Subject: Left robot hand for our pilot labs

Hello,

We are an eight-person start-up that writes manipulation software for robotics labs. Our pilot users need a five-fingered dexterous robot hand, a left one, to put on their arms. The first three have to reach them this autumn. After that we expect 20 a year. We can pay €14,000 a hand for parts and labour.

The hand needs 20 joints, with 15 independently driven movements. Each digit must swing sideways and bend at its knuckle and at its middle joint: at least 80° at each bend, and 30° each way sideways when straight. The thumb must pinch against the index finger. Going from flat to a fist may take 2.5 s.

A straight digit must press with 28 N at its pad for a second at a time. It must also hold 5 N there, in any pose, for as long as we ask. Each fingertip must report the force on it in every direction, up to 30 N.

Everything that drives, senses and controls must sit inside the hand, with one cable out. The arms have an ISO 9409-1-50-4-M6 flange, a 15 V supply good for 10 A, and a CAN bus. Their stop circuit cuts the 15 V. From the flange face the hand may be 280 mm long, and with straight fingers 125 mm wide. All that hangs on the flange may weigh 1.4 kg. The labs are dry and clean.

A small precision machine shop will make it, and one technician will assemble it. There is money for one small, simple production tool and no more. Users must be able to change a damaged finger at a bench with hand tools.

Can you send us a design?

---

**What 28 N does at the knuckle**

The pad takes its load 17.5 mm beyond the last joint. I give the long fingers 40 and 24 mm between joints, so 28 N × 81.5 mm puts 2.3 N m on the knuckle. The thumb, at 48 and 36 mm, sees 28 × 101.5 = 2.8 N m.

An 8 mm gearmotor at its short-time peak gives 2.3 mN m × 16 × 0.8 = 29 mN m. Placed in the knuckle it would need another 78:1, and there is no room for that. Tendons from the palm would fit, but a tendon only pulls. Each movement would need a return run or a spring, and one technician would have to tension them all. I choose rods and links, which push and pull, driven by screws below the knuckles.

**Fifteen equal screw drives**

Every movement gets the same drive: motor, 16:1 planetary gearhead, and a 4 mm ball screw with 1 mm lead. At 90 % screw efficiency the peak is 29.4 × 0.9 × 2π / 1 = 166 N. The 0.65 mN m that the motor bears for good gives 47 N.

A plain screw would hold a grip without current. At about 40 % efficiency, though, it leaves 74 N, which is 17 N at the pad. The ball screw stays, and holding costs current.

At 12,000 rpm a slider moves 12.5 mm/s. Bending the knuckle by 90° takes 23.1 mm, or 1.9 s. Half the lead would double that and miss 2.5 s.

A flanged ball bearing takes the thrust, and an acetal coupling disc keeps it off the gearhead. Each nut rides on a bought miniature rail.

**Two sliders share each knuckle**

One drive for bending and one for swinging would be simpler to control. With a lever of 12.2 mm, one drive gives 166 × 12.2 = 2.0 N m, short of the 2.3 needed. So two front sliders work together. Both down bends the knuckle with 4.1 N m; opposite ways swings it. Rod ends with 35° of swivel allow this, and at 35° the yoke's arm lies flat on a ramp of the frame.

The yoke turns in a PTFE-lined plain bush, 8 × 10 mm. Balls that fit the same lug would dent.

**Bending the outer joints past a moving knuckle**

The third slider pulls a rod, a small universal joint and a bell crank on the proximal phalanx. A link runs from the crank to a fin on the middle phalanx. Its lever in a straight finger is 15.7 mm a radian.

Two hooked links bend the last joint along with the middle one, which gives 20 joints from 15 drives. The coupling costs force. The last joint starts 1.53 times as fast as the middle one, so the pad gets 166 × 15.7 / (41.5 + 1.53 × 17.5) = 38 N. The same sum gives 35 N for the thumb and for the little finger.

With the knuckle at 90° the third rod leans 52° and pushes its slider sideways with 213 N. That slider therefore runs on a wide 6 mm rail, where the front ones have 3 mm rails.

**A thumb under the middle finger**

The three drives make a module 24 mm wide. Four side by side, with the sensor lead's loop beside the index, come to about 112 mm. A fifth beside them would make at least 136 mm, and the limit is 125.

So the thumb's module lies on its back and passes under the middle finger. I raise that finger by 16.5 mm, which leaves 3.8 mm between its motors and the thumb's frame. Unraised, they would overlap by 12.7 mm. The outer fingers fan out by 2°.

All five digits use the same frame. One machining program then makes 100 frames a year, which serves the price.

**Steel where the lugs are thin**

Frames, yokes and proximal phalanges are milled from cold-drawn stainless 303 bar, which yields at 350 MPa. I estimate 205 MPa in the frame's cross bar at 28 N. In the 2.25 mm lugs for the rod shaft I expect 250 to 330 MPa at full swing, which 6061 would not survive. That leaves 6 % to yield on an estimate, so their stress and fatigue must be worked out before release, and the lugs thickened if need be.

The nut housings, crank, middle phalanx and fingertip seat are milled 6061-T6. Where aluminium turns on a pin it gets a bonded bronze bush. The flat links are laser-cut and reamed: 304 for the middle joint's link, 6061 for the hooks. The fingers' pins are hardened 2 and 2.5 mm dowels.

The one affordable tool goes to the rubber fingertip cap. It is small, all five digits share it, and grip depends on it.

**A palm without a mould**

The palm needs leaning pads, a tunnel, wells for leads and a tray for the thumb. Milled from aluminium it would be stiffer, but would take many set-ups, and the price rules that out. A mould is ruled out as well. Printed PA12 takes all these shapes in one piece.

PA12 is soft, so behind the finger wall I close a box with a skin, a roof that tapers from 7.8 to 2.2 mm under the sloping cover, and two 4 mm bulkheads standing on the controller housing. Bonded steel sleeves carry the preload of the screws in the frames' feet, since the nylon would creep.

An aluminium hub ring and adapter join the housing to the arm. Four radial screws release the hand.

**One cable in, five leads past moving knuckles**

Two stacked boards lie in the housing: a controller, and a driver with fifteen bridges. Three small connection boards behind the palm wall collect the leads. One M12 connector brings supply and CAN. All motors at their peak take 15 × 0.5 = 7.5 A.

Each fingertip holds a bought six-axis sensor for 35 N. Its 1.2 mm lead passes the palm side of the middle joint and is tied to a side bar near the knuckle. It then makes a slack loop beside the knuckle pin and enters the frame through a grommet. Below that it does not move.

**Building it and changing a finger**

Each digit is built complete on its frame: bearings and motors, rails and sliders, screws, yoke, linkage, fingertip. Then it is screwed to the palm, which already carries the connection boards. The housing with its two boards, the cover and the adapter follow.

To change a finger, take off the cover, unplug the six looms between the connection boards and the driver, and take off the housing. Then unplug the finger's four leads and undo three screws. The thumb covers the middle finger's screws and blocks one of the ring finger's, so for either it has to come off first. The thumb has two screws from behind and two through its tray.

**Against the brief**

- **20 joints, 15 drives, all inside, one cable:** met.
- **28 N, straight:** the drives meet it by calculation, 35 to 38 N for about 2 s; the lugs' strength at full swing is still open. The weakest bent pose gives an estimated 25 N, the thumb 21 N.
- **5 N held in any pose:** about 6 N at the thumb's weakest (21 × 0.65 / 2.3); to be tested.
- **Bends of 80°:** met, 90° at both joints.
- **Swing of 30°:** the joint has 35°, but this is missed for a finger that swings alone. It meets a still neighbour from about 7°. The index and ring fingers also miss it toward the raised middle finger when that one swings along: at 30° the ring finger has 26 × cos 30° − 16.5 × sin 30° = 14 mm between middle lines, and the proximal phalanges are 17.6 mm wide. Four fingers within 125 mm leave no cheap cure, so before release the buyer must say whether a swing that ends at the neighbour will do. If it won't, a layout of the knuckles that lets the fingers pass each other has to be worked out; the model doesn't have one. The swing also shrinks as the finger curls, to nothing in a fist.
- **Pinch of thumb and index:** to be tested.
- **Fist in 2.5 s:** 1.9 s unloaded by calculation; to be tested.
- **Force sensing to 30 N:** met, 35 N. The drives can exceed that, so the controller has to read the sensor and hold each fingertip to 30 N; the model has no such control yet.
- **Length and width:** met, 249 mm and about 112 mm.
- **Mass:** specified at 1.26 kg, my sum of the pieces with adapter and plug. That is under 1.4 kg; to be weighed.
- **Flange, 15 V and 10 A, CAN:** met, 7.5 A at peak.
- **Dry labs:** met; there are no seals beyond the bearings' shields.
- **One simple tool:** met, the cap's mould.
- **Finger change with hand tools:** to be tested.
- **€14,000:** not costed; quotes and hours have to be added up before release. The common frame, bought drives and printed palm serve it.
- **Three hands this autumn, then 20 a year:** not shown; the parts' delivery times and the technician's hours must be planned first.

Three more weak spots stay open. The printed palm lets a fingertip give an estimated 3 to 5 mm at 28 N, and about 10 mm with all four fingers loaded; the buyer must say whether that will do, or the finger wall needs stiffening. At the drives' full peak the guide blocks go to an estimated 1.2 to 2.2 times their combined static rating, which can dent them for good. Larger guides or a force limit for each pose must be worked out before release. 
The third is a hazard. The ball screws run backwards: when the stop circuit cuts the supply, the hand lets go, and what it holds can fall on someone. Brakes don't fit in the 3.8 mm behind the middle finger's motors, and would keep hold of a trapped person too. So the manual must require each lab to fence people off from the arm while the hand carries anything that could hurt them, and the buyer must say whether the labs can. If not, a grip that holds without power has to be worked out.

design.py (build123d, millimetres) builds the pieces and their assembly, and ends with product, the parts list, where each made piece names the folder of its shop programs. Its other words: bodies: what moves as one, the first standing still; joins: how the copies of a body hold; joints: a tree, each at 0 in the pose drawn; stops: copies that meet at the end of a range; loops: pins that close a linkage; couples: gears, screws, belts and cables; cables: drawn only; order: each copy with the way it comes from, and how far; show: about six seconds of the product at work; stands: false if it is held, hung or bolted down; mounted: what a wall, door or bench holds; yearly: how many are made in a year; spec: the ratings, loads, sizes and flows of such a product; drives: what moves each axis; tools: tool points with their payload. Part 1 of 3:

FILE: design.py
"""Hand: a linkage-driven left hand with five digits, 20 joints and 15 ball-screw drives, without its shells."""
import collections
import functools
import math

from build123d import *


# A digit's own frame: origin at the knuckle, Z toward the fingertip, Y toward the back of the hand. Pairs are (Y, Z) unless named otherwise.

# ---- fits
PIN, STOUT_PIN, ROD_SHAFT = 2, 2.5, 3  # hardened m6 dowels and a shoulder screw, greased where they run
TIGHT, FREE = -0.02, 0.03  # reamed holes: a dowel is pressed dry into the first, 0.012 to 0.028 tight, and turns in the second
PIN_TIGHT, PIN_FREE, STOUT_TIGHT, STOUT_FREE = PIN + TIGHT, PIN + FREE, STOUT_PIN + TIGHT, STOUT_PIN + FREE
BUSHED = 1  # the seat of a bronze bush is this much wider than its pin
BOND = 0.02  # play of a bearing's or bush's seat, filled with retaining compound
PLAY = 0.05  # end float on each side of a link
LEAD_IN = 0.3  # chamfer at the mouths of seats
SMALL, SMALL_CLEAR, SMALL_PITCH = 1.6, 1.8, 0.35  # M1.6
FINE = 0.5  # pitch of the motors' noses, the nuts' noses and the screws' journals

# ---- finger frame
HALF, FRONT, BACK, POST_Y = 12, -12.7, 19, 4.2
FOOT, SHELF, DECK, TOP = -66.5, 3, -50, -8.8
BACK_R, SHELF_R = 4, 2
RAIL_Y, LIP_Y, CHANNEL, CHANNEL_R = 2.8, 4.6, 6.5, 4.8  # the front rails are set flush with the channel's flanks
RAIL_HEAD, RAIL_HEAD_SEAT = (2.8, 0.5), 3.8  # their screws' heads are sunk below the third guide's block
SLOT_X, SLOT_Y, SLOT_TOP, SLOT_R = 10.5, 17, -7.2, 6.35  # undercut for the third guide; its flat roof and floor stop the third slider
SEAT_R, NOTCH_R, NOTCH_HEEL = 5.6, 2, (7.2, -49.8)  # the undercut's corners are cleared above and below, so that the rear rail lies flat from end to end
BAY_X, BAY_Y = 10.2, 16.8  # the foot is hollow round the third coupling
WINDOWS = ((-47.5, -32.5), (-27, -14))
WALL_Y, ACCESS = (9, 14.6), 3.2  # depth of the left and right side walls; holes for the upper rail screws
STOPPER_Y, STOPPER_T, HORN_TOP = 0.9, 0.9, -5.2  # a tooth on each horn keeps a front block on its rail until the finger is pinned on; from then on the knuckle's own stops come first
SPREAD = 35  # at full swing a yoke's arm lies flat on a ramp: 28 N sideways on the pad gives 100 MPa at most there
LUG_R, LUG_Y, SHOULDER_X, SHOULDER_Z, SHOULDER_R = 7.5, 13.3, 8.6, -3, 1.7  # 28 N on a finger gives about 205 MPa in the cross bar
SCREWS = ((-6, -7.2), (6, -7.2), (-0.5, 8.5))  # (X, Y) of the three drives
MOUNTS, FRONT_MOUNTS, MOUNT_D, MOUNT_DEPTH = ((-8, 15.5), (8, 15.5)), ((-8.7, 8.6), (8.7, 8.6)), 2.5, 7  # (X, Y); a finger uses one of the front pair
LIMITER, LIMITER_BORE, LIMITER_SEAT = 4, 2.7, 0.8  # a steel sleeve round each mounting screw takes its preload, and enters the foot as a dowel
HOLD_DOWNS, HOLD_DOWN_D, HOLD_DOWN_WASHER = ((-3, -29.7), (3, -29.7)), 2, (5, 0.3)  # (X, Z) in the back wall, 1.2 behind the third slider and beside its block; the thumb uses them
LEAD_FOOT, LEAD_HEAD, LEAD_HOLE, LEAD_SEAT = (-3, 15.3), (-9.9, 15.4), 2, 2.8  # (X, Y) of the sensor lead's holes
SLEEVE_BORE, SLEEVE_D, HEAD_SLEEVE, FOOT_SLEEVE = 1.4, 2.05, 6, DECK - FOOT  # they line the lead's two holes
GROMMET_L, GROMMET_RIM = 2.5, 0.5  # pressed into the fingertip and into the frame's head, a grommet closes on the lead and holds it
SHELL_HOLE_DEPTH = 2.5

# ---- drive: 8 mm gearmotor, Oldham coupling, flanged bearing, 4 x 1 ball screw, 3 mm guide
MOTOR_D, MOTOR_L, ENCODER_L, SPIGOT_D, SPIGOT_L = 8, 21.5, 5, 6, 1.5
NOSE_D, NOSE_L, SHAFT_D, SHAFT_FLAT, SHAFT_L = 5.5, 2.8, 1.5, 0.55, 7.6
# Static rating 180 N: 90 N of thrust running, against 47 N rated; the peak of 166 N at rest leaves a static safety of 2.2 to ISO 76.
THRUST_BORE, THRUST_D, THRUST_W, FLANGE_D, FLANGE_W = 3, 8, 4, 9.5, 0.9  # F693ZZ
THRUST_Z = DECK - SHELF - FLANGE_W
# The coupling's upper hub is the screw's lock nut, and clamps the inner ring against the shoulder. Its disc takes up 0.3 of misalignment, and passes no thrust to the gearhead.
COUPLING_D, COUPLING_NOSE, COUPLING_STEP, COUPLING_L, COUPLING_FLATS = 7, 4.6, 0.3, 3.2, 6
DOG_W, DOG_H, DISC_T, DISC_BORE, HUB_L = 1.6, 1, 2.8, 2.2, 3.1
DISC_TOP = -COUPLING_L - PLAY
HUB_TOP = DISC_TOP - DISC_T - PLAY
GRUBS, GRUB_L = (-(COUPLING_STEP + COUPLING_L) / 2, HUB_TOP - HUB_L / 2), 2.5  # below the coupling's nose
BALL_SCREW_D, LEAD, SCREW_TOP = 4, 1, -13.3
NUT_D, NUT_NOSE, NUT_RING = 9, 7, 1.5  # its balls lie 4 below its top, and are still on the screw at the stopper
NUT_FLOAT = 0.3  # the nut centres itself on its screw; its ring is tightened last, with the slider run down
RAIL_X, RAIL_PITCH, RAIL_HOLES, BLOCK_THREAD = 8, 10, 4, 2
FRONT_TRAVEL, REAR_TRAVEL = (-23.2, 3.5), (-20.5, 0.5)  # from stop to stop
# Rail: width, height, length, middle. Block: width, thickness, length, middle, its face above the rail's base, its holes' pitch. Skin and screw: the housing's wall on the block, and the screw through it.
Guide = collections.namedtuple("Guide", "rail_w rail_h rail_l rail_z block_w block_h block_l block_z height holes skin screw")
# MGN3H. Static rating 1.3 N m in pitch; 28 N on a straight finger gives 0.7, and the drive's peak on the thumb 1.1.
FRONT_GUIDE = Guide(3, 2.6, 41, -29.4, 8, 2.9, 15.3, -19, 4, 5.5, 0.85, 1.9)
# MGW3H. Static ratings 3.3 N m in roll and 2.7 in yaw; the drive's peak gives at most 1.8 and 1.9
REAR_GUIDE = Guide(6, 2.9, 40, -31, 12, 3.5, 19.6, -21, 4.5, 8, 1.4, 2.5)
REAR_RAIL = [REAR_GUIDE.rail_z + s * REAR_GUIDE.rail_l / 2 for s in (-1, 1)]
NOTCH = (NOTCH_HEEL, (SLOT_X - NOTCH_R, REAR_RAIL[0]), (SLOT_X - NOTCH_R, DECK + SLOT_R), (NOTCH_HEEL[0], DECK + SLOT_R))  # (X, Z) of its corners' centres
REAR_RAIL_Y, STOPPER = 10.8, FRONT_GUIDE.block_z + FRONT_GUIDE.block_l / 2 + FRONT_TRAVEL[1]

# ---- nut housings
HOUSING_TOP, HOUSING_FLOOR, HOUSING_FOOT, HOUSING_HALF = -13.5, -22.2, -25, 5.5
HOUSING_BEVEL = 3.9  # lets the third rod pass
HOUSING_TOE = 1.2  # it meets the deck before the block's end does
# The block screws' seats are milled to 0.03 and their length holds 0.05, so their tips stay 0.35 off the front rails and 0.5 off the rear one, give or take 0.08. Their threads strip at 1000 N, and carry 200.
BLOCK_HEAD, BLOCK_CLEAR, KEY_HOLE = (3, 0.5), 2.1, 3.2  # the heads pass the key holes
EAR_GAP, EAR_CORNER, EAR_R, EAR_OUT, EAR_FOOT = 4.6, 2, 2.3, 5, -14.7
REAR_X, REAR_Y = (-6, SLOT_X - REAR_GUIDE.height), (3.2, 15.8)
REAR_EAR_OUT, REAR_EAR_R, REAR_EAR_FOOT, REAR_EAR_HEEL = 3.8, 2.1, -19.5, 4
PLATE_X, PLATE_Y, PLATE_FOOT = 4.3, 7.5, -27.5  # carries the block's lower screw past the nut's ring
REAR_BEVEL = 4.8  # lets the sensor's lead pass
BUFFER_X, BUFFER_Y, BUFFER_Z = -2.5, 13.4, (DECK - REAR_TRAVEL[0], SLOT_TOP - REAR_TRAVEL[1])  # the rear housing's two posts, which meet the frame

# ---- rods and knuckle
ROD_X, ROD_FOOT, HEAD_X, ROD_HEAD, THIRD_FOOT = 6, (-13.1, -9), 7.6, (-11, 12), (0.6, -5.8)
EYE_W, ROD_END_L, ROD_END_D, ROD_THREAD = 1.8, 9, 4, 2
# Bore, eye, ball, the ball's neck and its width. The wide ball keeps the upper eye off its lug through 35 degrees of swivel.
FOOT_END, HEAD_END = (PIN, 6.5, 5, 2.7, 4.5), (ROD_SHAFT, 7.4, 6, 3.6, 6)
STUD_END, RELIEF_D, RELIEF_W, JAM_NUT = 3.5, 1.5, 0.9, 1  # one end of each rod is turned until its eye lies right, and is locked by a thin nut
ROD_L = math.dist((ROD_X, *ROD_FOOT), (HEAD_X, *ROD_HEAD))
LONG_END = STUD_END + JAM_NUT + RELIEF_W
THIRD_END = LONG_END + 0.5
COLLAR_L = ROD_L - 2 * ROD_END_L - JAM_NUT - RELIEF_W
ROD_SHAFT_L, ROD_SHAFT_THREAD = 2 * HEAD_X + HEAD_END[-1], 2  # its nut seats on the shoulder; it is hardened, as the drives' peak bends it to 600 MPa at full swing
# The knuckle turns in a flanged plain bush, ISO 3547 8 x 10 x 5.5, and on a thrust washer, as balls that fit the lug would dent at a fifth of the grip
# The yoke's hub and a hardened washer bear on them: the rods' 5.2 N m at 28 N gives 480 N and about 40 MPa on each, where 80 are allowed.
KNUCKLE_BORE, KNUCKLE_D, KNUCKLE_W, BUSH_FLANGE, BUSH_L, THRUST_WASHER, KNUCKLE_WASHER = 8, 10, 4.8, 1, 5.5, 0.5, 1
KNUCKLE_SHIM, KNUCKLE_FLOAT = 0.3, 0.03  # the shim is picked at assembly, from 0.1 to 0.5 in steps of 0.05, to leave 0.02 to 0.07 of end float
AXLE_D, AXLE_END = KNUCKLE_BORE - 0.02, LUG_Y + KNUCKLE_W + KNUCKLE_SHIM + THRUST_WASHER + KNUCKLE_FLOAT
YOKE_X, YOKE_R, YOKE_BASE, YOKE_HUB, YOKE_CORNER, YOKE_NOSE, YOKE_BEVEL = 11.2, 2.5, (8, LUG_Y - BUSH_FLANGE), (15, 12), 1.6, 2, 1.5
HUB_BEVEL = 3  # the hub passes the third slider's ears on its way in
# A straight finger's two heels lie on ledges in the yoke, so one that is pushed back loads no guide: 28 N on the thumb gives 280 N and 50 MPa on each
HEEL, HEEL_TIP, LEDGE = (6.3, -0.5), 1.8, (6.4, 3.8)  # the heel's lower corner and its height there; the ledge's inner X and front Y
YOKE_SCREW, YOKE_SCREW_L, YOKE_HEAD = 5, 8, (9, 1)

# ---- linkage
LENGTHS = {"finger": (40, 24), "little": (27, 18), "thumb": (48, 36)}  # knuckle to PIP, PIP to DIP
BAR_IN, BAR_OUT, BAR_R, KNEE = 6.6, 8.8, 2.2, (-3.5, 4.5)
LUG_IN, LUG_OUT, ARM_R = 2.35, HEAD_X - HEAD_END[-1] / 2, 2.7
LUG_RELIEF, LUG_FILLET = 4.1, 2.286  # the relief for a rod end's eye has a round corner, which blends the lug into its side bar
BLEND = 1.7
BRIDGE, BRIDGE_R, BRIDGE_Y, POCKET_Y, POCKET_BELOW, POCKET_PLAY = (4.2, -0.6), 1.6, 2.85, 2, 2.6, 0.2  # from the PIP; the pocket ends below the DIP links' pin
BOSSES, BOSS_D, BOSS_H = {"finger": (17, 30), "little": (17,), "thumb": (27, 38)}, 3.2, 0.7  # for the optional shells
WIDE, FORK, SHEET, HOOK_SHEET = 4.5, 2, 1.9, 2.66  # crank and middle phalanx, their slots, the PIP link, the DIP links
# The PIP drive's lever is 16 mm a radian straight and 6 to 8 fully curled, where the link still passes 5 mm from the joint.
CRANK_ROD, CRANK_LINK, CRANK_EYE, CRANK_HUB = (15, 7.5), (5.5, 8), 2.45, 2.8  # from the crank's pivot
CRANK_FORK, CRANK_STEP, FORK_ROOM, FORK_HALF = 7, 7.8, -2.2, 3.75  # the crank widens to a fork round the cross link, and the lugs are cut back for it
CRANK_SAWS, CRANK_SAW_D = ((2.4, 10.6), (16, 3.6)), 14  # the slots for the PIP link and for the cross link
# The universal joint's two pins are set apart. At full swing the drive's peak tilts the bronze cross link with 390 N mm, or 75 MPa at its bore's edges.
CROSS_L, CROSS_D, CROSS_W, CROSS_TIP, CROSS_BEVEL = 3.7, 4.5, 4, 2.1, 1
THIRD_L = math.dist(THIRD_FOOT, (ROD_HEAD[0] + CRANK_ROD[0], ROD_HEAD[1] + CRANK_ROD[1])) - CROSS_L
THIRD_EYE, THIRD_BEVEL, THIRD_FLATS, THIRD_NECK = 1.8, 1, 3.1, 3
CROSS_SLOT = 2.05 - CROSS_L
FIN_PIN, FIN_EYE, FIN_SAW, FIN_SAW_D, FIN_Y = (-7, 4.5), 2.45, (-9.9, 1.2), 15, -6.5  # from the PIP
FIN_HOLES, FIN_HOLE_DEPTH = (4.8, 7.1), 2.5
TONGUE, TONGUE_Z = 2.9, {"finger": 14, "little": 7.5, "thumb": 16}  # where the middle phalanx narrows
TONGUE_SLOT = TONGUE + 2 * PLAY
NECK, NECK_R = (1.3, -5.5), 2  # from the DIP
HOOK_FOOT = {"finger": (5, 3), "little": (5.2, 2.2), "thumb": (5, 3)}  # from the PIP; the short little finger curls less, and stays off its own knuckle
HOOK_HEAD, HOOK_IN, HOOK_W, HOOK_START = (-5, 2), 1.5, 4.2, 20  # from the DIP; the drive's peak stresses the hooks to 155 MPa at most
LINK_EYE, BUSHED_EYE, PIP_EYE, LINK_W = 2, 2.3, 2.8, 3
CHEEK = 3.4
HOOK_X = CHEEK + PLAY + HOOK_SHEET / 2
CRANK_BUSH, PIP_BUSH, LINK_BUSH, DIP_BUSH, SEAT_BUSH = (ROD_SHAFT, WIDE), (STOUT_PIN, WIDE), (STOUT_PIN, SHEET), (PIN, 2.6), (PIN, 1.9)

# ---- fingertip, from the DIP
TIP_W, TIP_D, TIP_R, TIP_Y, SEAT_FOOT, SEAT_TOP = 16, 15, 5, -2.5, 4.3, 9
SEAM_Z, SEAM_W, SEAM_DEPTH = 6.4, 0.4, 0.2  # round the bright band
SENSOR_D, SENSOR_Z, SENSOR_BODY, SENSOR_TOP, SENSOR_SCREW = 13, 7, 9.5, 15, 5.1
SENSOR_HEAD_Z, SENSOR_LEAD = 6, 3.3
CORE_D, CORE_BORE, CORE_FOOT, CORE_KNEE, CORE_TOP, CORE_TIP, CORE_HEAD_Z = 12, 10, 9.3, 17, 20.5, 7, 17.5
CAP_ROWS = ((9.3, 8, -10, 5), (12, 8, -10, 5), (14.7, 8, -10, 5), (17.4, 8, -9.9, 5), (20, 7.9, -9.4, 5), (22.5, 7.4, -8.3, 5), (24.6, 6.3, -6.6, 5),
            (26.2, 4.7, -4.2, 4.7), (27.2, 2.8, -1.4, 4), (27.5, 1.2, 0.7, 2.9))  # Z, half width, front, back
TIP_L = CAP_ROWS[-1][0]

# ---- sensor lead, as (place, heading) in the straight digit
LEAD_D = 1.2
TIE_Z, TIE_W, TIE_T = 7.2, 1, 0.3  # the tie sits in a side bar's waist, between heel and arm, where it can't slide
TIED = (-BAR_OUT - LEAD_D / 2, 1)  # (X, Y) of the lead under it, from the bar's middle line
# Out between the side bars, and round the back of one to its outer face
LEAD_WRAPS = {"finger": (((-4.8, 0, 27.5), (-0.2, 0.4, -1)), ((-9.1, 1, 19), (-0.9, -0.4, -1))),
              "little": (((-6.8, 1.9, 18), (-1, 0.4, -0.8)), ((-9.7, 1.2, 14.5), (-0.5, -0.7, -1))),
              "thumb": (((-5.6, 0.5, 29.5), (-0.1, 0.2, -1)), ((-9.3, 0.6, 18.5), (-0.8, -0.3, -1)))}
# The slack loop from the tie to the frame's grommet: its heading at the tie, its turn beside the knuckle pin, and its arch
KNUCKLE_LOOP = ((-0.1, 0, -1), ((-12.4, -0.5, 2.5), (-1, 0.7, -0.5)), ((-18, 9.9, 6.2), (0.2, 1, 0.3)), ((-13.3, 15.5, 5.1), (1, 0.3, -0.6)))
# The ring finger's stands upright, beside the raised middle frame
UPRIGHT_LOOP = ((-0.1, 0.2, -1), ((-11.3, 0.7, 3.5), (-0.6, 1, -0.3)), ((-12.6, 13.5, 7.6), (0.3, 1, -0.3)), ((-10.5, 16.6, 4), (0.4, 0.1, -1)))

# ---- the hand: x across the palm, y toward its back, z up from the arm's flange
PALM_Z, PALM_TOP, PALM_HALF, PALM_FRONT, WALL_FRONT = 32, 46, 50, -10, POST_Y
KNUCKLE_Z, RAISE, INNER_X, OUTER_X, FAN = PALM_Z + 110, 16.5, 13, 40, 2
WALL_TOP = KNUCKLE_Z + FOOT
THUMB_AT, THUMB_YAW = (-23.5, -43, 49), 15
TRAY_Z, TRAY_IN, TRAY_OUT, TRAY_END, TRAY_R, TRAY_BLEND, TUNNEL_Y, THUMB_SEAT = 27, 12.3, 14.8, 5, 7, 14, -16.5, 6
MOTOR_ROOM, MOUNT_GRIP, FRONT_GRIP, MOUNT_WASHER, FRONT_WASHER = 5, 5.2, 24.2, 5, 6
WELLS, DUCTS = ((-37.5, -29.5), (9, 37)), ((-37.5, -29.5), (11, 21), (30, 37))  # x ranges of the ways for the leads
WELL_Y, WELL_MOUTHS, MOUTH_Z, DUCT_Z = (-7.8, 11), ((-43.5, -29.5), (5.5, 43.5)), 42.5, 36
# Under the cover the wall has a thicker skin, a roof and two bulkheads, which stand on the housing's rear wall
SKIN_Y, ROOF_Z, BULKHEADS, BULKHEAD_T, BULKHEAD_Y, LEAD_WINDOW = 21.5, 65.5, (-22, 27.5), 4, 44, (33, 60.5, 8)
EAR_X, EAR_Y, EAR_TOP, EAR_SCREWS, EAR_SCREW_Z, EAR_RECESS = 45, -6, 43, (-0.5, 9.5), 37, 1.6
HEEL_W, HEEL_L, HEEL_TOP, HEEL_EAR = 8, 9, 42, 3  # the bulkheads' feet and the housing's two rear ears
TAB_Y, TAB_T, COVER_SCREW_Y, COVER_SCREWS = 23.8, 4.4, 21.7, (50, 59, 68)
SHELL_SCREW_Y, SHELL_SCREW_DEPTH, COVER_PILOT = 9, 4, 1.3  # a second row of holes in each end of the wall takes the optional palm shell
COVER_BACK, COVER_R, COVER_FOOT, COVER_LOW, COVER_EDGE, COVER_WALL = 52.5, 30, 29, 68, 3.5, 1.8
CASE_Z, CASE_HALF, CASE_Y, CASE_DEPTH, CASE_R, CASE_WALL, CASE_RIM, WING_Z = 10, 35, 11, 64, 9, 2, 31, 22
HUB_D, HUB_BORE, HUB_Z, HUB_PLAY, BOLT_ROOM, DOWEL_ROOM = 63, 48, 3.3, 0.05, 10.6, 7  # the turned hub ring centres the hand in the adapter
HUB_SCREW_AT, HUB_SCREW_ANGLES, HUB_SCREW_SEAT, HUB_HOLE = 27.7, (20, 70, 160, 200, 250, 340), 7.6, (3.2, 5.3)  # it is screwed up to the housing's floor, through holes wide enough for a print
CLOCK_PIN, CLOCK_ANGLE = (3, 6), 292  # clocks the ring in the adapter
ADAPTER_D, FLANGE_FIT, FLANGE_DEPTH, FLANGE_PCD, FLANGE_BOLT, FLANGE_DOWEL, FLANGE_HOLE = 82, 63, 1, 50, 6.6, 6, 31.5  # ISO 9409-1-50-4-M6
HOLLOW_AT, HOLLOW_W, HOLLOW_TOP, HOLLOW_LAND = 36.3, 6.35, 8.3, 17  # the adapter's rim is hollowed from below, to within that many degrees of each lock screw
LOCK_Z, LOCK_SEAT, LOCK_HOLE, SCALLOP = 6.3, 37, 2.9, (14, 5.6)
LOCK_ANGLES = (0, 112, 180, 270)  # the rear lock stands beside the arm's dowel
LOCK_INSERT, LOCK_INSERT_L, LOCK_FLANGE, LOCK_BOSS = 3.5, 3.3, (4.7, 0.5), 6.5  # set from above into the housing's floor
PLUG_AT, PLUG_THREAD, PLUG_FLATS, PLUG_FLANGE = (-13, 21.2), 12, 10.5, 15  # (x, z); M12, four poles, keyed in the wall by two flats
SOCKET_ROOM = 20.4  # the floor is hollowed for a 14 mm socket on the connector's nut
PORT_X, PORT_W, PORT_Z = 14, 13, (23, 31)
TAPPING, PILOT = 2.2, 1.7

# ---- boards
PCB, BOARD_HALF, BOARD_Y, BOARD_R, BOARD_NOTCH = 1.6, 31, (-17, 39), 6, (18, 26)
BOARD_HOLES, LOWER_Z, SPACER = ((-26.5, -12.5), (26.5, -12.5), (-26.5, 34.5), (26.5, 34.5)), 14.5, 6
UPPER_Z = LOWER_Z + PCB + SPACER
LINK_BOARD, LINK_HOLES, LINK_POST = (17, 29), ((5, 12), (-5, -4)), 5
LINK_X, LINK_Z = (-35, 16.7, 38.3), 50.5
LINK_SOCKETS = ((-3.7, 12), (-3.7, 8), (-3.7, 4), (-3.7, 0), (3.7, -4), (4.5, 8), (4.5, 4), (0, -8), (0, -12))  # five motors, two sensors, the motor loom and the signal loom
LOOM_Y, SOCKET_H = BACK + LINK_POST + 8.4, 1.8  # where the leads run behind the connection boards
TRUNKS = (((-24.4, 23), (-28.5, 22.5)), ((20, 17.5), (20, 21.5)), ((20, 25.5), (20, 29.5)))  # the driver board's sockets for each pair of looms
STACK_PITCH, STACK_PINS, STACK_H = 1.27, 25, 4.3
POWER_INLET, BUS_INLET, STACK_PLUGS, BOARD_HOLE = (7.3, 31), (0, 33), ((0, -13.2), (-5, 19)), 2.4

ADD, CUT = Mode.ADD, Mode.SUBTRACT
LOW = (Align.CENTER, Align.CENTER, Align.MIN)
X, Y, Z = Vector(1, 0, 0), Vector(0, 1, 0), Vector(0, 0, 1)


# ======================================================================== features
def plus(a, b):
    return (a[0] + b[0], a[1] + b[1])


def turned(p, degrees):
    c, s = math.cos(math.radians(degrees)), math.sin(math.radians(degrees))
    return (p[0] * c - p[1] * s, p[0] * s + p[1] * c)


def bearing_of(a, b):
    return math.degrees(math.atan2(b[1] - a[1], b[0] - a[0]))


def outline(*points, mode=ADD):
    area = sum(a[0] * b[1] - a[1] * b[0] for a, b in zip(points, points[1:] + points[:1]))
    Polygon(*(points if area > 0 else points[::-1]), align=None, mode=mode)


def disc(at, r, mode=ADD):
    with Locations(at):
        Circle(r, mode=mode)


def tangent(a, b, ra, rb, side):
    way = bearing_of(a, b) + side * math.degrees(math.acos((ra - rb) / math.dist(a, b)))
    return plus(a, turned((ra, 0), way)), plus(b, turned((rb, 0), way))


def bar(a, b, ra, rb):
    """Two eyes and the web between their tangents."""
    outline(*tangent(a, b, ra, rb, -1), *tangent(a, b, ra, rb, 1)[::-1])
    disc(a, ra)
    disc(b, rb)


def blend(sketch, radius):
    """Rounds the inside corners of a sketch's outline."""
    face = sketch.sketch_local.face()
    probes = [Vector(*turned((0.1, 0), 7 + 15 * k)) for k in range(24)]
    fillet([v for v in face.outer_wire().vertices() if sum(face.is_inside(Vector(v) + p) for p in probes) > 13], radius)


def brick(xs, ys, zs, mode=ADD):
    with Locations((min(xs), min(ys), min(zs))):
        Box(*(abs(b - a) for a, b in (xs, ys, zs)), align=Align.MIN, mode=mode)


def peg(at, along, d, length, mode=ADD):
    with Locations(Plane(at, z_dir=along)):
        Cylinder(d / 2, length, align=LOW, mode=mode)


def bore(at, along, d, length):
    peg(at, along, d, length, CUT)


def countersink(at, along, d, hole):
    with Locations(Plane(at, z_dir=along)):
        Cone(d / 2, hole / 2, (d - hole) / 2, align=LOW, mode=CUT)


def lead_in(at, along, d):
    countersink(at, along, d + 2 * LEAD_IN, d)


def drill_point(at, along, d):
    with Locations(Plane(at, z_dir=along)):
        Cone(d / 2, 0, 0.3 * d, align=LOW, mode=CUT)


def tapped(at, along, d, pitch, depth):
    """A blind thread, with its core hole three pitches deeper."""
    bore(at, along, d, depth)
    bore(at, along, d - pitch, depth + 3 * pitch)
    drill_point(Vector(at) + along * (depth + 3 * pitch), along, d - pitch)


def pin_hole(at, d):
    bore((-HALF, *at), X, d, 2 * HALF)


def spun(*points):
    """A turned shape about Z, from (radius, z) points."""
    with BuildSketch(Plane.XZ) as section:
        outline(*points)
    revolve(section.sketch, Axis.Z)


def rail_holes(guide):
    return [guide.rail_z + RAIL_PITCH * (k - (RAIL_HOLES - 1) / 2) for k in range(RAIL_HOLES)]


def block_screws(guide):
    return [guide.block_z + s * guide.holes / 2 for s in (1, -1)]


# ======================================================================== drive module
def frame_section(front):
    with BuildSketch() as section:
        with Locations((0, (front + BACK) / 2)):
            Rectangle(2 * HALF, BACK - front)
        fillet(section.vertices().group_by(Axis.Y)[-1], BACK_R)
    return section.sketch


@functools.cache
def make_finger_frame():
    with BuildPart() as frame:
        extrude(Pos(0, 0, FOOT) * frame_section(FRONT), TOP - FOOT)
        fillet(frame.edges().filter_by(Axis.Z).group_by(Axis.Y)[0], SHELF_R)
        # shelves for motors and bearings, rail seats, stoppers, ramps
        brick((-HALF, HALF), (FRONT, POST_Y), (FOOT + SHELF, DECK - SHELF), CUT)
        brick((-HALF, HALF), (FRONT, RAIL_Y), (DECK, TOP), CUT)
        brick((-CHANNEL, CHANNEL), (FRONT, LUG_Y), (DECK + CHANNEL_R, TOP), CUT)
        corner = turned((YOKE_X, -YOKE_R), -SPREAD)
        slope = math.tan(math.radians(SPREAD))
        crest, toe = corner[1] + (corner[0] - CHANNEL) * slope, corner[0] + (corner[1] - TOP) / slope
        for s in (-1, 1):
            brick((s * SLOT_X, s * HALF), (RAIL_Y, LUG_Y), (TOP, HORN_TOP))
            brick((s * SLOT_X, s * HALF), (STOPPER_Y, RAIL_Y), (STOPPER, STOPPER + STOPPER_T))
            with BuildSketch(Plane.XZ.offset(-LIP_Y)):
                outline((s * CHANNEL, TOP), (s * CHANNEL, crest), (s * toe, TOP))
            extrude(amount=LIP_Y - RAIL_Y)
        # knuckle lug on its cross bar
        with BuildSketch(Plane.XZ.offset(-BACK)) as lug:
            outline((-HALF, TOP), (HALF, TOP), (HALF, SHOULDER_Z), (-HALF, SHOULDER_Z))
            Circle(LUG_R)
            flank = tangent((0, 0), (SHOULDER_X, SHOULDER_Z), LUG_R, 0, 1)
            outline(*flank, *[(-x, z) for x, z in flank[::-1]])
            blend(lug, SHOULDER_R)
        extrude(amount=BACK - LUG_Y)
        extrude(Pos(0, 0, FOOT) * frame_section(FRONT), LUG_R + 1 - FOOT, mode=Mode.INTERSECT)
        # channel for the third slider, its undercut, and the third coupling's bay
        for half, y0, y1, z0, z1, r in ((CHANNEL, RAIL_Y, SLOT_Y, DECK, TOP, CHANNEL_R), (SLOT_X, LIP_Y, SLOT_Y, DECK, SLOT_TOP, SLOT_R),
                                        (BAY_X, POST_Y, BAY_Y, FOOT + SHELF, DECK - SHELF, CHANNEL_R)):
            with BuildSketch(Plane.XZ.offset(-y1)):
                with Locations((0, (z0 + z1) / 2)):
                    RectangleRounded(2 * half, z1 - z0, r)
            extrude(amount=y1 - y0, mode=CUT)
        with BuildSketch(Plane.XZ.offset(-SLOT_Y)):
            with Locations((SLOT_X - SEAT_R, REAR_RAIL[1] - SEAT_R)):
                SlotCenterToCenter(2 * SEAT_R, 2 * SEAT_R, rotation=90)
        extrude(amount=SLOT_Y - LIP_Y, mode=CUT)
        with BuildSketch(Plane.XZ.offset(-BACK)):
            outline(*NOTCH)
            offset(amount=NOTCH_R)
        extrude(amount=BACK - LIP_Y, mode=CUT)
        for window in WINDOWS:
            for x, wall in zip((-HALF, HALF), WALL_Y):
                brick((0, x), (wall, BACK), window, CUT)
        for x in (-RAIL_X, RAIL_X):
            bore((x, BACK, rail_holes(FRONT_GUIDE)[-1]), -Y, ACCESS, BACK - SLOT_Y)
        bore((0, LUG_Y, 0), Y, KNUCKLE_D, KNUCKLE_W)
        bore((0, LUG_Y + KNUCKLE_W, 0), Y, 2 * LUG_R + 0.4, BACK - LUG_Y)
        lead_in((0, LUG_Y, 0), Y, KNUCKLE_D)
        lead_in((0, LUG_Y + KNUCKLE_W, 0), -Y, KNUCKLE_D)
        for x, z in HOLD_DOWNS:
            bore((x, BACK, z), -Y, HOLD_DOWN_D, BACK - SLOT_Y)
        for x, y in SCREWS:
            bore((x, y, FOOT), Z, NOSE_D, SHELF + 0.5)
            bore((x, y, DECK - SHELF - 0.5), Z, THRUST_D + BOND, SHELF + 3)
        for x, y in MOUNTS + FRONT_MOUNTS:
            bore((x, y, FOOT), Z, MOUNT_D, MOUNT_DEPTH)
            bore((x, y, FOOT), Z, LIMITER + PLAY, LIMITER_SEAT)
        bore((*LEAD_FOOT, FOOT), Z, LEAD_HOLE, DECK - FOOT + 1)
        bore((*LEAD_HEAD, SHOULDER_Z), -Z, LEAD_HOLE, SHOULDER_Z - WINDOWS[1][1])
        bore((*LEAD_HEAD, SHOULDER_Z), Z, LEAD_SEAT, LUG_R)
        for z in rail_holes(FRONT_GUIDE):
            for x in (-RAIL_X, RAIL_X):
                bore((x, RAIL_Y, z), Y, SMALL_CLEAR, LIP_Y - RAIL_Y)
                bore((x, RAIL_HEAD_SEAT, z), Y, ACCESS, SLOT_Y - RAIL_HEAD_SEAT)
        for z in rail_holes(REAR_GUIDE):
            bore((HALF, REAR_RAIL_Y, z), -X, SMALL_CLEAR, 2.2)
            countersink((HALF, REAR_RAIL_Y, z), -X, 3.2, SMALL_CLEAR)
        tapped((0, FRONT, DECK - SHELF / 2), Y, SMALL, SMALL_PITCH, SHELL_HOLE_DEPTH)
    return frame.part


def dogs(z0, z1, along):
    """Cuts the end of a hub down to a tongue."""
    for s in (-1, 1):
        spans = (s * DOG_W / 2, s * COUPLING_D), (-COUPLING_D, COUPLING_D)
        brick(*(spans if along == Y else spans[::-1]), (z0, z1), CUT)


@functools.cache
def make_coupling():
    r, nose, end = COUPLING_D / 2, COUPLING_NOSE / 2, -COUPLING_L - DOG_H
    with BuildPart() as coupling:
        spun((0, 0), (nose, 0), (nose, -COUPLING_STEP), (r, -COUPLING_STEP), (r, end), (0, end))
        dogs(end, -COUPLING_L, Y)
        for s in (-1, 1):
            brick((s * COUPLING_FLATS / 2, s * r), (-r, r), (end, 0), CUT)
        bore((0, 0, 0), -Z, THRUST_BORE, -end)
        bore((0, 0, GRUBS[0]), -Y, SMALL, r)
    return coupling.part


@functools.cache
def make_coupling_disc():
    r, slot, foot = COUPLING_D / 2, (DOG_W + PLAY) / 2, DISC_TOP - DISC_T
    with BuildPart() as wafer:
        spun((DISC_BORE / 2, DISC_TOP), (r, DISC_TOP), (r, foot), (DISC_BORE / 2, foot))
        brick((-slot, slot), (-r, r), (DISC_TOP - DOG_H, DISC_TOP), CUT)
        brick((-r, r), (-slot, slot), (foot, foot + DOG_H), CUT)
    return wafer.part


@functools.cache
def make_coupling_hub():
    r, top, foot = COUPLING_D / 2, HUB_TOP + DOG_H, HUB_TOP - HUB_L
    with BuildPart() as hub:
        spun((0, top), (r, top), (r, foot + LEAD_IN), (r - LEAD_IN, foot), (0, foot))
        dogs(HUB_TOP, top, X)
        bore((0, 0, foot), Z, SHAFT_D + 0.05, HUB_L)
        bore((0, 0, HUB_TOP), Z, DISC_BORE, DOG_H)
        bore((0, 0, GRUBS[1]), -Y, SMALL, r)
    return hub.part


def ears(x, pivot, r, out, root, foot, heel):
    """The clevis of a nut housing, with a gusset down to its front face and a heel on its top."""
    y, z = pivot
    with BuildSketch(Plane.YZ.offset(x)) as ear:
        disc(pivot, r)
        outline((y - r, z), (y - r, HOUSING_TOP), (root, foot), (heel, foot), (heel, HOUSING_TOP), (y + r, z))
    extrude(ear.sketch, out, both=True)
    brick((x - EAR_GAP / 2, x + EAR_GAP / 2), (y - r, heel), (HOUSING_TOP, z + r), CUT)
    with BuildSketch(Plane.XY.offset(foot)) as gap:
        with Locations((x, root - EAR_GAP)):
            RectangleRounded(EAR_GAP, 2 * EAR_GAP, EAR_CORNER)
    extrude(gap.sketch, HOUSING_TOP - foot, mode=CUT)
    pin_hole(pivot, PIN_TIGHT)


def nut_seat(x, y):
    bore((x, y, HOUSING_FLOOR), Z, NUT_D + NUT_FLOAT, -HOUSING_FLOOR)
    bore((x, y, HOUSING_FLOOR), -Z, NUT_NOSE + NUT_FLOAT, HOUSING_FLOOR - HOUSING_FOOT)


def block_screw_hole(face, inward, skin):
    """From the face that lies on the guide block."""
    bore(face, inward, BLOCK_CLEAR, skin)
    bore(Vector(face) + inward * skin, inward, KEY_HOLE, 2 * HALF)


@functools.cache
def make_right_housing():
    x, y = SCREWS[1]
    inner, outer, back = x - HOUSING_HALF, x + HOUSING_HALF, RAIL_Y - FRONT_GUIDE.height
    with BuildPart() as housing:
        brick((inner, outer), (FRONT, back), (HOUSING_FOOT, HOUSING_TOP))
        brick((inner, outer), (back - HOUSING_TOE, back), (DECK - FRONT_TRAVEL[0], HOUSING_FOOT))
        with BuildSketch(Plane.XY.offset(HOUSING_TOP)):
            outline((inner, back), (inner + HOUSING_BEVEL, back), (inner, back - HOUSING_BEVEL))
        extrude(amount=DECK, mode=CUT)
        ears(ROD_X, ROD_FOOT, EAR_R, EAR_OUT, FRONT, EAR_FOOT, ROD_FOOT[0] + EAR_R)
        nut_seat(x, y)
        for z in block_screws(FRONT_GUIDE):
            block_screw_hole((RAIL_X, back, z), -Y, FRONT_GUIDE.skin)
    return housing.part


@functools.cache
def make_left_housing():
    right = make_right_housing()
    with BuildPart() as housing:
        add(right)
        mirror(about=Plane.YZ, mode=Mode.REPLACE)
    return housing.part


@functools.cache
def make_rear_housing():
    (left, face), (front, back) = REAR_X, REAR_Y
    with BuildPart() as housing:
        with BuildSketch(Plane.XY.offset(HOUSING_FOOT)):
            outline((left + REAR_BEVEL, back), (left, back - REAR_BEVEL), (left, front), (face, front), (face, back))
        extrude(amount=HOUSING_TOP - HOUSING_FOOT)
        brick((PLATE_X, face), (PLATE_Y, back), (PLATE_FOOT, HOUSING_FOOT))
        with BuildSketch(Plane.XY.offset(BUFFER_Z[0])):
            outline((left + REAR_BEVEL, back), (BUFFER_X, back + BUFFER_X - left - REAR_BEVEL), (BUFFER_X, BUFFER_Y), (PLATE_X, BUFFER_Y), (PLATE_X, back))
        extrude(amount=BUFFER_Z[1] - BUFFER_Z[0])
        ears(0, THIRD_FOOT, REAR_EAR_R, REAR_EAR_OUT, front, REAR_EAR_FOOT, REAR_EAR_HEEL)
        nut_seat(*SCREWS[2])
        for z in block_screws(REAR_GUIDE):
            block_screw_hole((face, REAR_RAIL_Y, z), -X, REAR_GUIDE.skin)
    return housing.part


# ======================================================================== rods and knuckle
def threaded_end(z, way, length):
    """(radius, z) of an M2 end with its relief, from the shoulder at z to the axis."""
    r = ROD_THREAD / 2
    return [(RELIEF_D / 2, z), (RELIEF_D / 2, z + way * RELIEF_W), (r, z + way * RELIEF_W), (r, z + way * (length - 0.3)), (r - 0.3, z + way * length), (0, z + way * length)]


@functools.cache
def make_rod_stud():
    with BuildPart() as stud:
        spun(*threaded_end(0, -1, STUD_END)[::-1], *threaded_end(COLLAR_L, 1, LONG_END))
        with BuildSketch():
            RegularPolygon(ROD_END_D / 2, 6, major_radius=False)
        extrude(amount=COLLAR_L)
    return stud.part


@functools.cache
def make_third_rod():
    r, shoulder = THIRD_EYE, ROD_END_L - THIRD_L + THIRD_END - STUD_END
    with BuildPart() as rod:
        spun((0, r), (r - THIRD_BEVEL, r), (r, r - THIRD_BEVEL), (r, -THIRD_FLATS), (THIRD_NECK / 2, -THIRD_FLATS - r), (THIRD_NECK / 2, shoulder), *threaded_end(shoulder, -1, THIRD_END))
        for s in (-1, 1):
            brick((-r, r), (s * SHEET / 2, s * r), (-THIRD_FLATS, r), CUT)
        bore((0, -r, 0), Y, PIN_TIGHT, 2 * r)
    return rod.part


@functools.cache
def make_cross_link():
    r, top, foot = CROSS_D / 2, CROSS_TIP, -CROSS_L - CROSS_TIP
    with BuildPart() as link:
        spun((0, top), (r - CROSS_BEVEL, top), (r, top - CROSS_BEVEL), (r, foot + LEAD_IN), (r - LEAD_IN, foot), (0, foot))
        for s in (-1, 1):
            brick((s * CROSS_W / 2, s * r), (-r, r), (foot, top), CUT)
        brick((-r, r), (-FORK / 2, FORK / 2), (foot, CROSS_SLOT), CUT)
        pin_hole((0, 0), STOUT_FREE)
        bore((0, -r, -CROSS_L), Y, PIN_FREE, CROSS_D)
    return link.part


def bush(pin, length):
    with BuildPart() as part:
        inner, outer = (pin + FREE) / 2, (pin + BUSHED - BOND) / 2
        spun((inner, -length / 2), (outer, -length / 2), (outer, length / 2), (inner, length / 2))
    return part.part


def make_crank_bush():
    return bush(*CRANK_BUSH)


def make_pip_bush():
    return bush(*PIP_BUSH)


def make_link_bush():
    return bush(*LINK_BUSH)


def make_dip_bush():
    return bush(*DIP_BUSH)


def make_seat_bush():
    return bush(*SEAT_BUSH)


@functools.cache
def make_yoke():
    inside, (base, back) = BAR_OUT + PLAY, YOKE_BASE
    with BuildPart() as yoke:
        brick((-YOKE_X, YOKE_X), (-YOKE_R, back), (-YOKE_R, YOKE_R))
        fillet(yoke.edges().filter_by(Axis.X).group_by(Axis.Y)[0], YOKE_NOSE)
        chamfer(yoke.edges().filter_by(Axis.Z).group_by(Axis.Y)[-1], YOKE_BEVEL)
        brick((-YOKE_HUB[0] / 2, YOKE_HUB[0] / 2), (0, back), (-YOKE_HUB[1] / 2, YOKE_HUB[1] / 2))
        with BuildSketch():
            RectangleRounded(2 * inside, 2 * base, YOKE_CORNER)
        extrude(amount=YOKE_HUB[1], both=True, mode=CUT)
        with BuildSketch(Plane.XY.offset(HEEL[1])):
            with Locations((0, (LEDGE[1] + base) / 2)):
                Rectangle(2 * inside, base - LEDGE[1])
            RectangleRounded(2 * LEDGE[0], 2 * base, YOKE_CORNER, mode=CUT)
        extrude(amount=-YOKE_R - HEEL[1])
        with BuildSketch(Plane.YZ):
            foot = -YOKE_HUB[1] / 2
            outline((base + HUB_BEVEL, foot), (base - LEAD_IN, foot), (base - LEAD_IN, foot + HUB_BEVEL + LEAD_IN))
        extrude(amount=YOKE_HUB[0], both=True, mode=CUT)
        peg((0, back, 0), Y, AXLE_D, AXLE_END - back)
        chamfer(yoke.faces().sort_by(Axis.Y)[-1].edges(), LEAD_IN)
        bore((0, base, 0), Y, YOKE_SCREW - 0.8, BACK - base)
        bore((0, AXLE_END, 0), -Y, YOKE_SCREW, YOKE_SCREW_L + 0.5)
        pin_hole((0, 0), STOUT_TIGHT)
    return yoke.part


# ======================================================================== phalanges and links
def bar_line(kind, z):
    """(Y, Z) on the middle line of a proximal phalanx's side bar."""
    length = LENGTHS[kind][0]
    return (KNEE[0] * (length - z) / (length - KNEE[1]), z)


def tie_place(kind):
    """On a proximal phalanx, with Z along its side bars."""
    return Pos(0, *bar_line(kind, TIE_Z)) * Rot(bearing_of(KNEE, (0, LENGTHS[kind][0])) - 90, 0, 0)


@functools.cache
def proximal_phalanx(kind):
    pip = (0, LENGTHS[kind][0])
    foot, bridge, root = plus(pip, HOOK_FOOT[kind]), plus(pip, BRIDGE), bar_line(kind, ROD_HEAD[1])
    with BuildPart() as phalanx:
        with BuildSketch(Plane.YZ) as side:
            bar((0, 0), KNEE, YOKE_R, BAR_R)
            outline((0, HEEL[1]), HEEL, (HEEL[0], HEEL[1] + HEEL_TIP), plus(KNEE, (0, BAR_R)), KNEE)
            bar(KNEE, pip, BAR_R, BAR_R)
            disc(pip, FIN_EYE)
            bar(pip, foot, BAR_R, BAR_R)
            bar(root, ROD_HEAD, BAR_R - 0.1, ARM_R)
            blend(side, BLEND)
        extrude(amount=BAR_OUT, both=True)
        with BuildSketch(Plane.YZ):
            bar(pip, bridge, BAR_R, BRIDGE_R)
            bar(bridge, foot, BRIDGE_R, BAR_R)
            outline(pip, bridge, foot)
        extrude(amount=BAR_IN, both=True)
        # the room between the bars, which leaves two lugs for the rod shaft and the cross member at the PIP
        with BuildSketch(Plane.XZ) as room:
            for z0, z1 in ((-2 * YOKE_R, ROD_HEAD[1] - ARM_R), (ROD_HEAD[1] + ARM_R, bridge[1] - BRIDGE_R)):
                with Locations((0, (z0 + z1) / 2)):
                    RectangleRounded(2 * BAR_IN, z1 - z0, BLEND)
            with Locations((0, ROD_HEAD[1])):
                Rectangle(2 * LUG_IN, 4 * ARM_R)
        extrude(amount=BACK, both=True, mode=CUT)
        brick((-FORK_HALF, FORK_HALF), (FORK_ROOM, BACK), (ROD_HEAD[1] - ARM_R, ROD_HEAD[1] + ARM_R), CUT)
        brick((-WIDE / 2 - PLAY, WIDE / 2 + PLAY), (FRONT, BRIDGE_Y), (pip[1] - 2 * BAR_R, foot[1] + 2 * BAR_R), CUT)
        with BuildSketch(Plane.XZ.offset(-POCKET_Y)):
            with Locations((0, foot[1] - POCKET_BELOW + 5)):
                RectangleRounded(2 * (HOOK_X + HOOK_SHEET / 2 + POCKET_PLAY), 10, 0.8)
        extrude(amount=-BACK, mode=CUT)
        for s in (-1, 1):
            with BuildPart(mode=CUT) as relief:
                with BuildSketch(Plane.YZ.offset(s * LUG_OUT)):
                    SlotCenterPoint(plus(ROD_HEAD, (-ARM_R, 0)), ROD_HEAD, 2 * LUG_RELIEF)
                extrude(amount=s * BAR_OUT)
                fillet(relief.faces().sort_by(Axis.X, reverse=s < 0)[0].edges(), LUG_FILLET)
            for z in BOSSES[kind]:
                peg((s * BAR_OUT, *bar_line(kind, z)), X * s, BOSS_D, BOSS_H)
        for z in BOSSES[kind]:
            pin_hole(bar_line(kind, z), SMALL)
        for at, fit in (((0, 0), STOUT_FREE), (ROD_HEAD, ROD_SHAFT), (pip, STOUT_TIGHT), (foot, PIN_TIGHT)):
            pin_hole(at, fit)
    return phalanx.part


@functools.cache
def make_bell_crank():
    with BuildPart() as crank:
        with BuildSketch(Plane.YZ) as side:
            bar((0, 0), CRANK_LINK, CRANK_HUB, CRANK_EYE)
            bar(CRANK_LINK, CRANK_ROD, CRANK_EYE, CRANK_EYE)
            blend(side, 5)
        extrude(amount=CRANK_FORK / 2, both=True)
        for s in (-1, 1):
            brick((s * WIDE / 2, s * CRANK_FORK), (FRONT, CRANK_STEP), (FRONT, BACK), CUT)
        for at, width in zip(CRANK_SAWS, (FORK, CROSS_W + 2 * PLAY)):
            bore((-width / 2, *at), X, CRANK_SAW_D, width)
        pin_hole((0, 0), ROD_SHAFT + BUSHED)
        pin_hole(CRANK_LINK, STOUT_TIGHT)
        pin_hole(CRANK_ROD, STOUT_TIGHT)
    return crank.part


def pip_link_length(kind):
    return math.dist(plus(ROD_HEAD, CRANK_LINK), plus((0, LENGTHS[kind][0]), FIN_PIN))

@functools.cache
def pip_link(kind):
    length = pip_link_length(kind)
    with BuildPart() as link:
        with BuildSketch(Plane.YZ) as side:
            disc((0, 0), PIP_EYE)
            disc((0, length), PIP_EYE)
            with Locations((0, length / 2)):
                Rectangle(LINK_W, length)
            blend(side, 2)
        extrude(amount=SHEET / 2, both=True)
        pin_hole((0, 0), STOUT_PIN + BUSHED)
        pin_hole((0, length), STOUT_PIN + BUSHED)
    return link.part


def fin_holes(kind):
    """Mouth and direction of each hole for the optional shell in the fin's face."""
    if kind == "little":
        return []
    a, b = tangent(FIN_PIN, (FIN_Y + 0.8, TONGUE_Z[kind] - 0.8), FIN_EYE, 0.8, 1)
    way = bearing_of(a, b)
    return [(Vector(0, *plus(a, turned((s, 0), way))), Vector(0, *turned((1, 0), way - 90))) for s in FIN_HOLES]


@functools.cache
def middle_phalanx(kind):
    dip = (0, LENGTHS[kind][1])
    neck = plus(dip, NECK)
    with BuildPart() as phalanx:
        with BuildSketch(Plane.YZ) as side:
            bar((0, 0), neck, ARM_R, NECK_R)
            bar(neck, dip, NECK_R, BUSHED_EYE)
            bar((0, 0), FIN_PIN, ARM_R, FIN_EYE)
            if kind != "little":
                apex = (FIN_Y + 0.8, TONGUE_Z[kind] - 0.8)
                bar(FIN_PIN, apex, FIN_EYE, 0.8)
                outline((0, 0), FIN_PIN, apex, (apex[0], TONGUE_Z[kind]), (0, TONGUE_Z[kind]))
            blend(side, BLEND)
        extrude(amount=WIDE / 2, both=True)
        for s in (-1, 1):
            brick((s * TONGUE / 2, s * WIDE), (FRONT, BACK), (TONGUE_Z[kind], dip[1] + 2 * BAR_R), CUT)
        bore((-FORK / 2, *FIN_SAW), X, FIN_SAW_D, FORK)
        pin_hole((0, 0), STOUT_PIN + BUSHED)
        pin_hole(dip, PIN + BUSHED)
        pin_hole(FIN_PIN, STOUT_TIGHT)
        for at, along in fin_holes(kind):
            tapped(at, along, SMALL, SMALL_PITCH, FIN_HOLE_DEPTH)
    return phalanx.part


def follower(pivot, arm, far, length):
    """The turn of an arm about its pivot at which a link of that length reaches from its end to far."""
    d, r = math.dist(pivot, far), math.hypot(*arm)
    angle = bearing_of(pivot, far) - math.degrees(math.acos((d * d + r * r - length * length) / (2 * d * r))) - bearing_of((0, 0), arm)
    return (angle + 180) % 360 - 180


def dip_angle(kind, pip):
    dip = (0, LENGTHS[kind][1])
    return follower(dip, HOOK_HEAD, turned(HOOK_FOOT[kind], -pip), math.dist(HOOK_FOOT[kind], plus(dip, HOOK_HEAD)))


def hook_turn(kind, pip):
    """How far the DIP link has turned on the proximal phalanx."""
    dip = (0, LENGTHS[kind][1])
    head = turned(plus(dip, turned(HOOK_HEAD, dip_angle(kind, pip))), pip)
    return (bearing_of(HOOK_FOOT[kind], head) - bearing_of(HOOK_FOOT[kind], plus(dip, HOOK_HEAD))) % 360 if pip else 0


def dip_link_head(kind):
    return (HOOK_HEAD[0] - HOOK_FOOT[kind][0], LENGTHS[kind][1] + HOOK_HEAD[1] - HOOK_FOOT[kind][1])


@functools.cache
def dip_link(kind):
    """Its hook goes round the PIP's hub when the finger is fully bent."""
    head = dip_link_head(kind)
    hub, inner = turned(HOOK_FOOT[kind], 180 - hook_turn(kind, 90)), math.hypot(*HOOK_FOOT[kind]) - HOOK_IN
    r = inner + HOOK_W / 2
    start, end = bearing_of(hub, (0, 0)), bearing_of(hub, head) - math.degrees(math.acos((inner + HOOK_IN) / math.dist(hub, head)))
    with BuildPart() as link:
        with BuildSketch(Plane.YZ) as side:
            with BuildLine() as spine:
                hook = CenterArc(hub, r, start + HOOK_START, (end - start - HOOK_START) % 360)
            SlotArc(hook, HOOK_W)
            bar((0, 0), tuple(hook @ 0)[:2], BUSHED_EYE, HOOK_W / 2)
            bar(tuple(hook @ 1)[:2], head, HOOK_W / 2, HOOK_IN)
            disc(head, LINK_EYE)
            blend(side, 1)
        extrude(amount=HOOK_SHEET / 2, both=True)
        pin_hole((0, 0), PIN + BUSHED)
        pin_hole(head, PIN_TIGHT)
    return link.part


def make_proximal_phalanx():
    return proximal_phalanx("finger")


def make_little_proximal_phalanx():
    return proximal_phalanx("little")


def make_thumb_proximal_phalanx():
    return proximal_phalanx("thumb")


def make_middle_phalanx():
    return middle_phalanx("finger")


def make_little_middle_phalanx():
    return middle_phalanx("little")


def make_thumb_middle_phalanx():
    return middle_phalanx("thumb")


def make_pip_link():
    return pip_link("finger")


def make_little_pip_link():
    return pip_link("little")


def make_thumb_pip_link():
    return pip_link("thumb")


def make_dip_link():
    return dip_link("finger")


def make_little_dip_link():
    return dip_link("little")


def make_thumb_dip_link():
    return dip_link("thumb")


# ======================================================================== fingertip
@functools.cache
def make_sensor_seat():
    with BuildPart() as seat:
        with BuildSketch(Plane.XY.offset(SEAT_FOOT)):
            with Locations((0, TIP_Y)):
                RectangleRounded(TIP_W, TIP_D, TIP_R)
        extrude(amount=SEAT_TOP - SEAT_FOOT)
        with BuildSketch(Plane.XY.offset(SEAM_Z)):
            with Locations((0, TIP_Y)):
                Rectangle(2 * TIP_W, 2 * TIP_D)
                RectangleRounded(TIP_W - 2 * SEAM_DEPTH, TIP_D - 2 * SEAM_DEPTH, TIP_R - SEAM_DEPTH, mode=CUT)
        extrude(amount=-SEAM_W, mode=CUT)
        with BuildSketch(Plane.YZ):
            bar((0, 0), HOOK_HEAD, BAR_R, BAR_R)
            outline((BAR_R, 0), (BAR_R, SEAT_FOOT), (HOOK_HEAD[0] - BAR_R, SEAT_FOOT), (HOOK_HEAD[0] - BAR_R, HOOK_HEAD[1]))
        extrude(amount=CHEEK, both=True)
        brick((-TONGUE_SLOT / 2, TONGUE_SLOT / 2), (FRONT, BACK), (-BAR_R, SEAT_FOOT), CUT)
        bore((0, TIP_Y, SENSOR_Z), Z, SENSOR_D + 0.1, SEAT_TOP)
        lead_in((0, TIP_Y, SEAT_TOP), -Z, SENSOR_D + 0.1)
        bore((0, SENSOR_LEAD, SEAT_FOOT), Z, LEAD_HOLE, SEAT_TOP)
        for x in (-SENSOR_SCREW, SENSOR_SCREW):
            bore((x, TIP_Y, SEAT_FOOT), Z, SMALL_CLEAR, SEAT_TOP)
            bore((x, TIP_Y, SEAT_FOOT), Z, 3.2, SENSOR_HEAD_Z - SEAT_FOOT)
        pin_hole((0, 0), PIN_TIGHT)
        pin_hole(HOOK_HEAD, PIN + BUSHED)
    return seat.part


@functools.cache
def make_tip_core():
    with BuildPart() as core:
        spun((0, CORE_FOOT), (CORE_D / 2, CORE_FOOT), (CORE_D / 2, CORE_KNEE), (CORE_TIP / 2, CORE_TOP), (0, CORE_TOP))
        bore((0, 0, CORE_FOOT), Z, CORE_BORE, SENSOR_TOP - CORE_FOOT)
        lead_in((0, 0, CORE_FOOT), Z, CORE_BORE)
        bore((0, 0, CORE_FOOT), Z, 2.2, CORE_TOP)
        bore((0, 0, CORE_HEAD_Z), Z, 4.2, CORE_TOP)
    return core.part


@functools.cache
def make_fingertip_cap():
    with BuildPart() as cap:
        for z, half, front, back in CAP_ROWS:
            with BuildSketch(Plane.XY.offset(z)):
                with Locations((0, (front + back) / 2)):
                    RectangleRounded(2 * half, back - front, min(TIP_R, 0.45 * min(2 * half, back - front)))
        loft()
        with BuildSketch(Plane.XZ.offset(-TIP_Y)):
            outline((0, CORE_FOOT), (CORE_D / 2, CORE_FOOT), (CORE_D / 2, CORE_KNEE), (CORE_TIP / 2, CORE_TOP), (0, CORE_TOP))
        revolve(axis=Axis((0, TIP_Y, 0), Z), mode=CUT)
    return cap.part


# ======================================================================== palm, cover, housing, adapter
FINGERS = {"index": Pos(-OUTER_X, 0, KNUCKLE_Z) * Rot(0, -FAN, 0), "middle": Pos(-INNER_X, 0, KNUCKLE_Z + RAISE), "ring": Pos(INNER_X, 0, KNUCKLE_Z),
           "little": Pos(OUTER_X, 0, KNUCKLE_Z) * Rot(0, FAN, 0)}
FRONT_SCREW = dict(zip(FINGERS, (FRONT_MOUNTS[1], FRONT_MOUNTS[1], FRONT_MOUNTS[1], FRONT_MOUNTS[0])))  # clear of the ears' inserts and the thumb's tunnel
EAR_INSERTS = [Pos(s * EAR_X, y, EAR_SCREW_Z) * Rot(0, 90 * s, 0) for s in (-1, 1) for y in EAR_SCREWS]  # Z points outward
HEEL_INSERTS = [Pos(x, BULKHEAD_Y, EAR_SCREW_Z) * Rot(-90, 0, 0) for x in BULKHEADS]
THUMB = Pos(*THUMB_AT) * Rot(0, 0, -THUMB_YAW) * Rot(90, 0, 0) * Rot(0, 0, 180)
LINK_BOARDS = [Pos(x, BACK + LINK_POST, LINK_Z) * Rot(-90, 0, 0) * Rot(0, 0, 180) for x in LINK_X]


def point(place, *xyz):
    return (place * Pos(*xyz)).position


def way(place, direction):
    return point(place, *direction) - place.position


def tray_plan(half):
    """The thumb's tray, seen from above."""
    with BuildSketch() as plan:
        outline(*[tuple(point(THUMB, x, 0, z))[:2] for x, z in ((half, TRAY_END), (-half, TRAY_END), (-half, FOOT), (half, FOOT))])
        fillet(plan.vertices().sort_by(Axis.Y)[:2], TRAY_R)
    return plan.sketch


def lead_slot(depth):
    """Open to the motor's channel, so that a sensor's lead comes out with its plug on."""
    x, y = LEAD_FOOT
    bore((x, y, FOOT), -Z, 2.4, depth)
    brick((x - 1.2, x + 1.2), (LUG_Y - 1, y), (FOOT - depth, FOOT), CUT)


def mount_hole(at, grip, washer, access):
    bore((*at, FOOT), -Z, LIMITER + 0.2, grip)
    bore((*at, FOOT - grip), -Z, washer + 0.4, access)


def front_mount(at):
    """Its counterbore is open to the motor's channel, which leaves no thin web between them."""
    (x, y), r, below = at, FRONT_WASHER / 2 + 0.2, (FOOT - FRONT_GRIP, 2 * FOOT)
    mount_hole(at, FRONT_GRIP, FRONT_WASHER, -FOOT)
    brick((x - r, x + r), (y - r, y), below, CUT)
    brick((0, x), (y - r, WELL_Y[1]), below, CUT)


def palm_back():
    """The box behind the fingers' wall, trimmed to the room under the cover."""
    room, (window_y, window_z, window_d) = cover_body(COVER_WALL + 0.3), LEAD_WINDOW
    with BuildPart() as box:
        brick((-PALM_HALF, PALM_HALF), (BACK, SKIN_Y), (PALM_Z, WALL_TOP))
        brick((-PALM_HALF, PALM_HALF), (BACK, BULKHEAD_Y), (ROOF_Z, WALL_TOP))
        for x in BULKHEADS:
            brick((x - BULKHEAD_T / 2, x + BULKHEAD_T / 2), (BACK, BULKHEAD_Y), (PALM_Z, WALL_TOP))
            brick((x - HEEL_W / 2, x + HEEL_W / 2), (BULKHEAD_Y - HEEL_L, BULKHEAD_Y), (PALM_Z, HEEL_TOP))
        for s in (-1, 1):
            brick((s * PALM_HALF, s * (PALM_HALF - COVER_WALL - TAB_T)), (BACK, TAB_Y), (PALM_Z, WALL_TOP))
        bore((BULKHEADS[0] - BULKHEAD_T / 2, window_y, window_z), X, window_d, BULKHEAD_T)
        add(room, mode=Mode.INTERSECT)
    return box.part
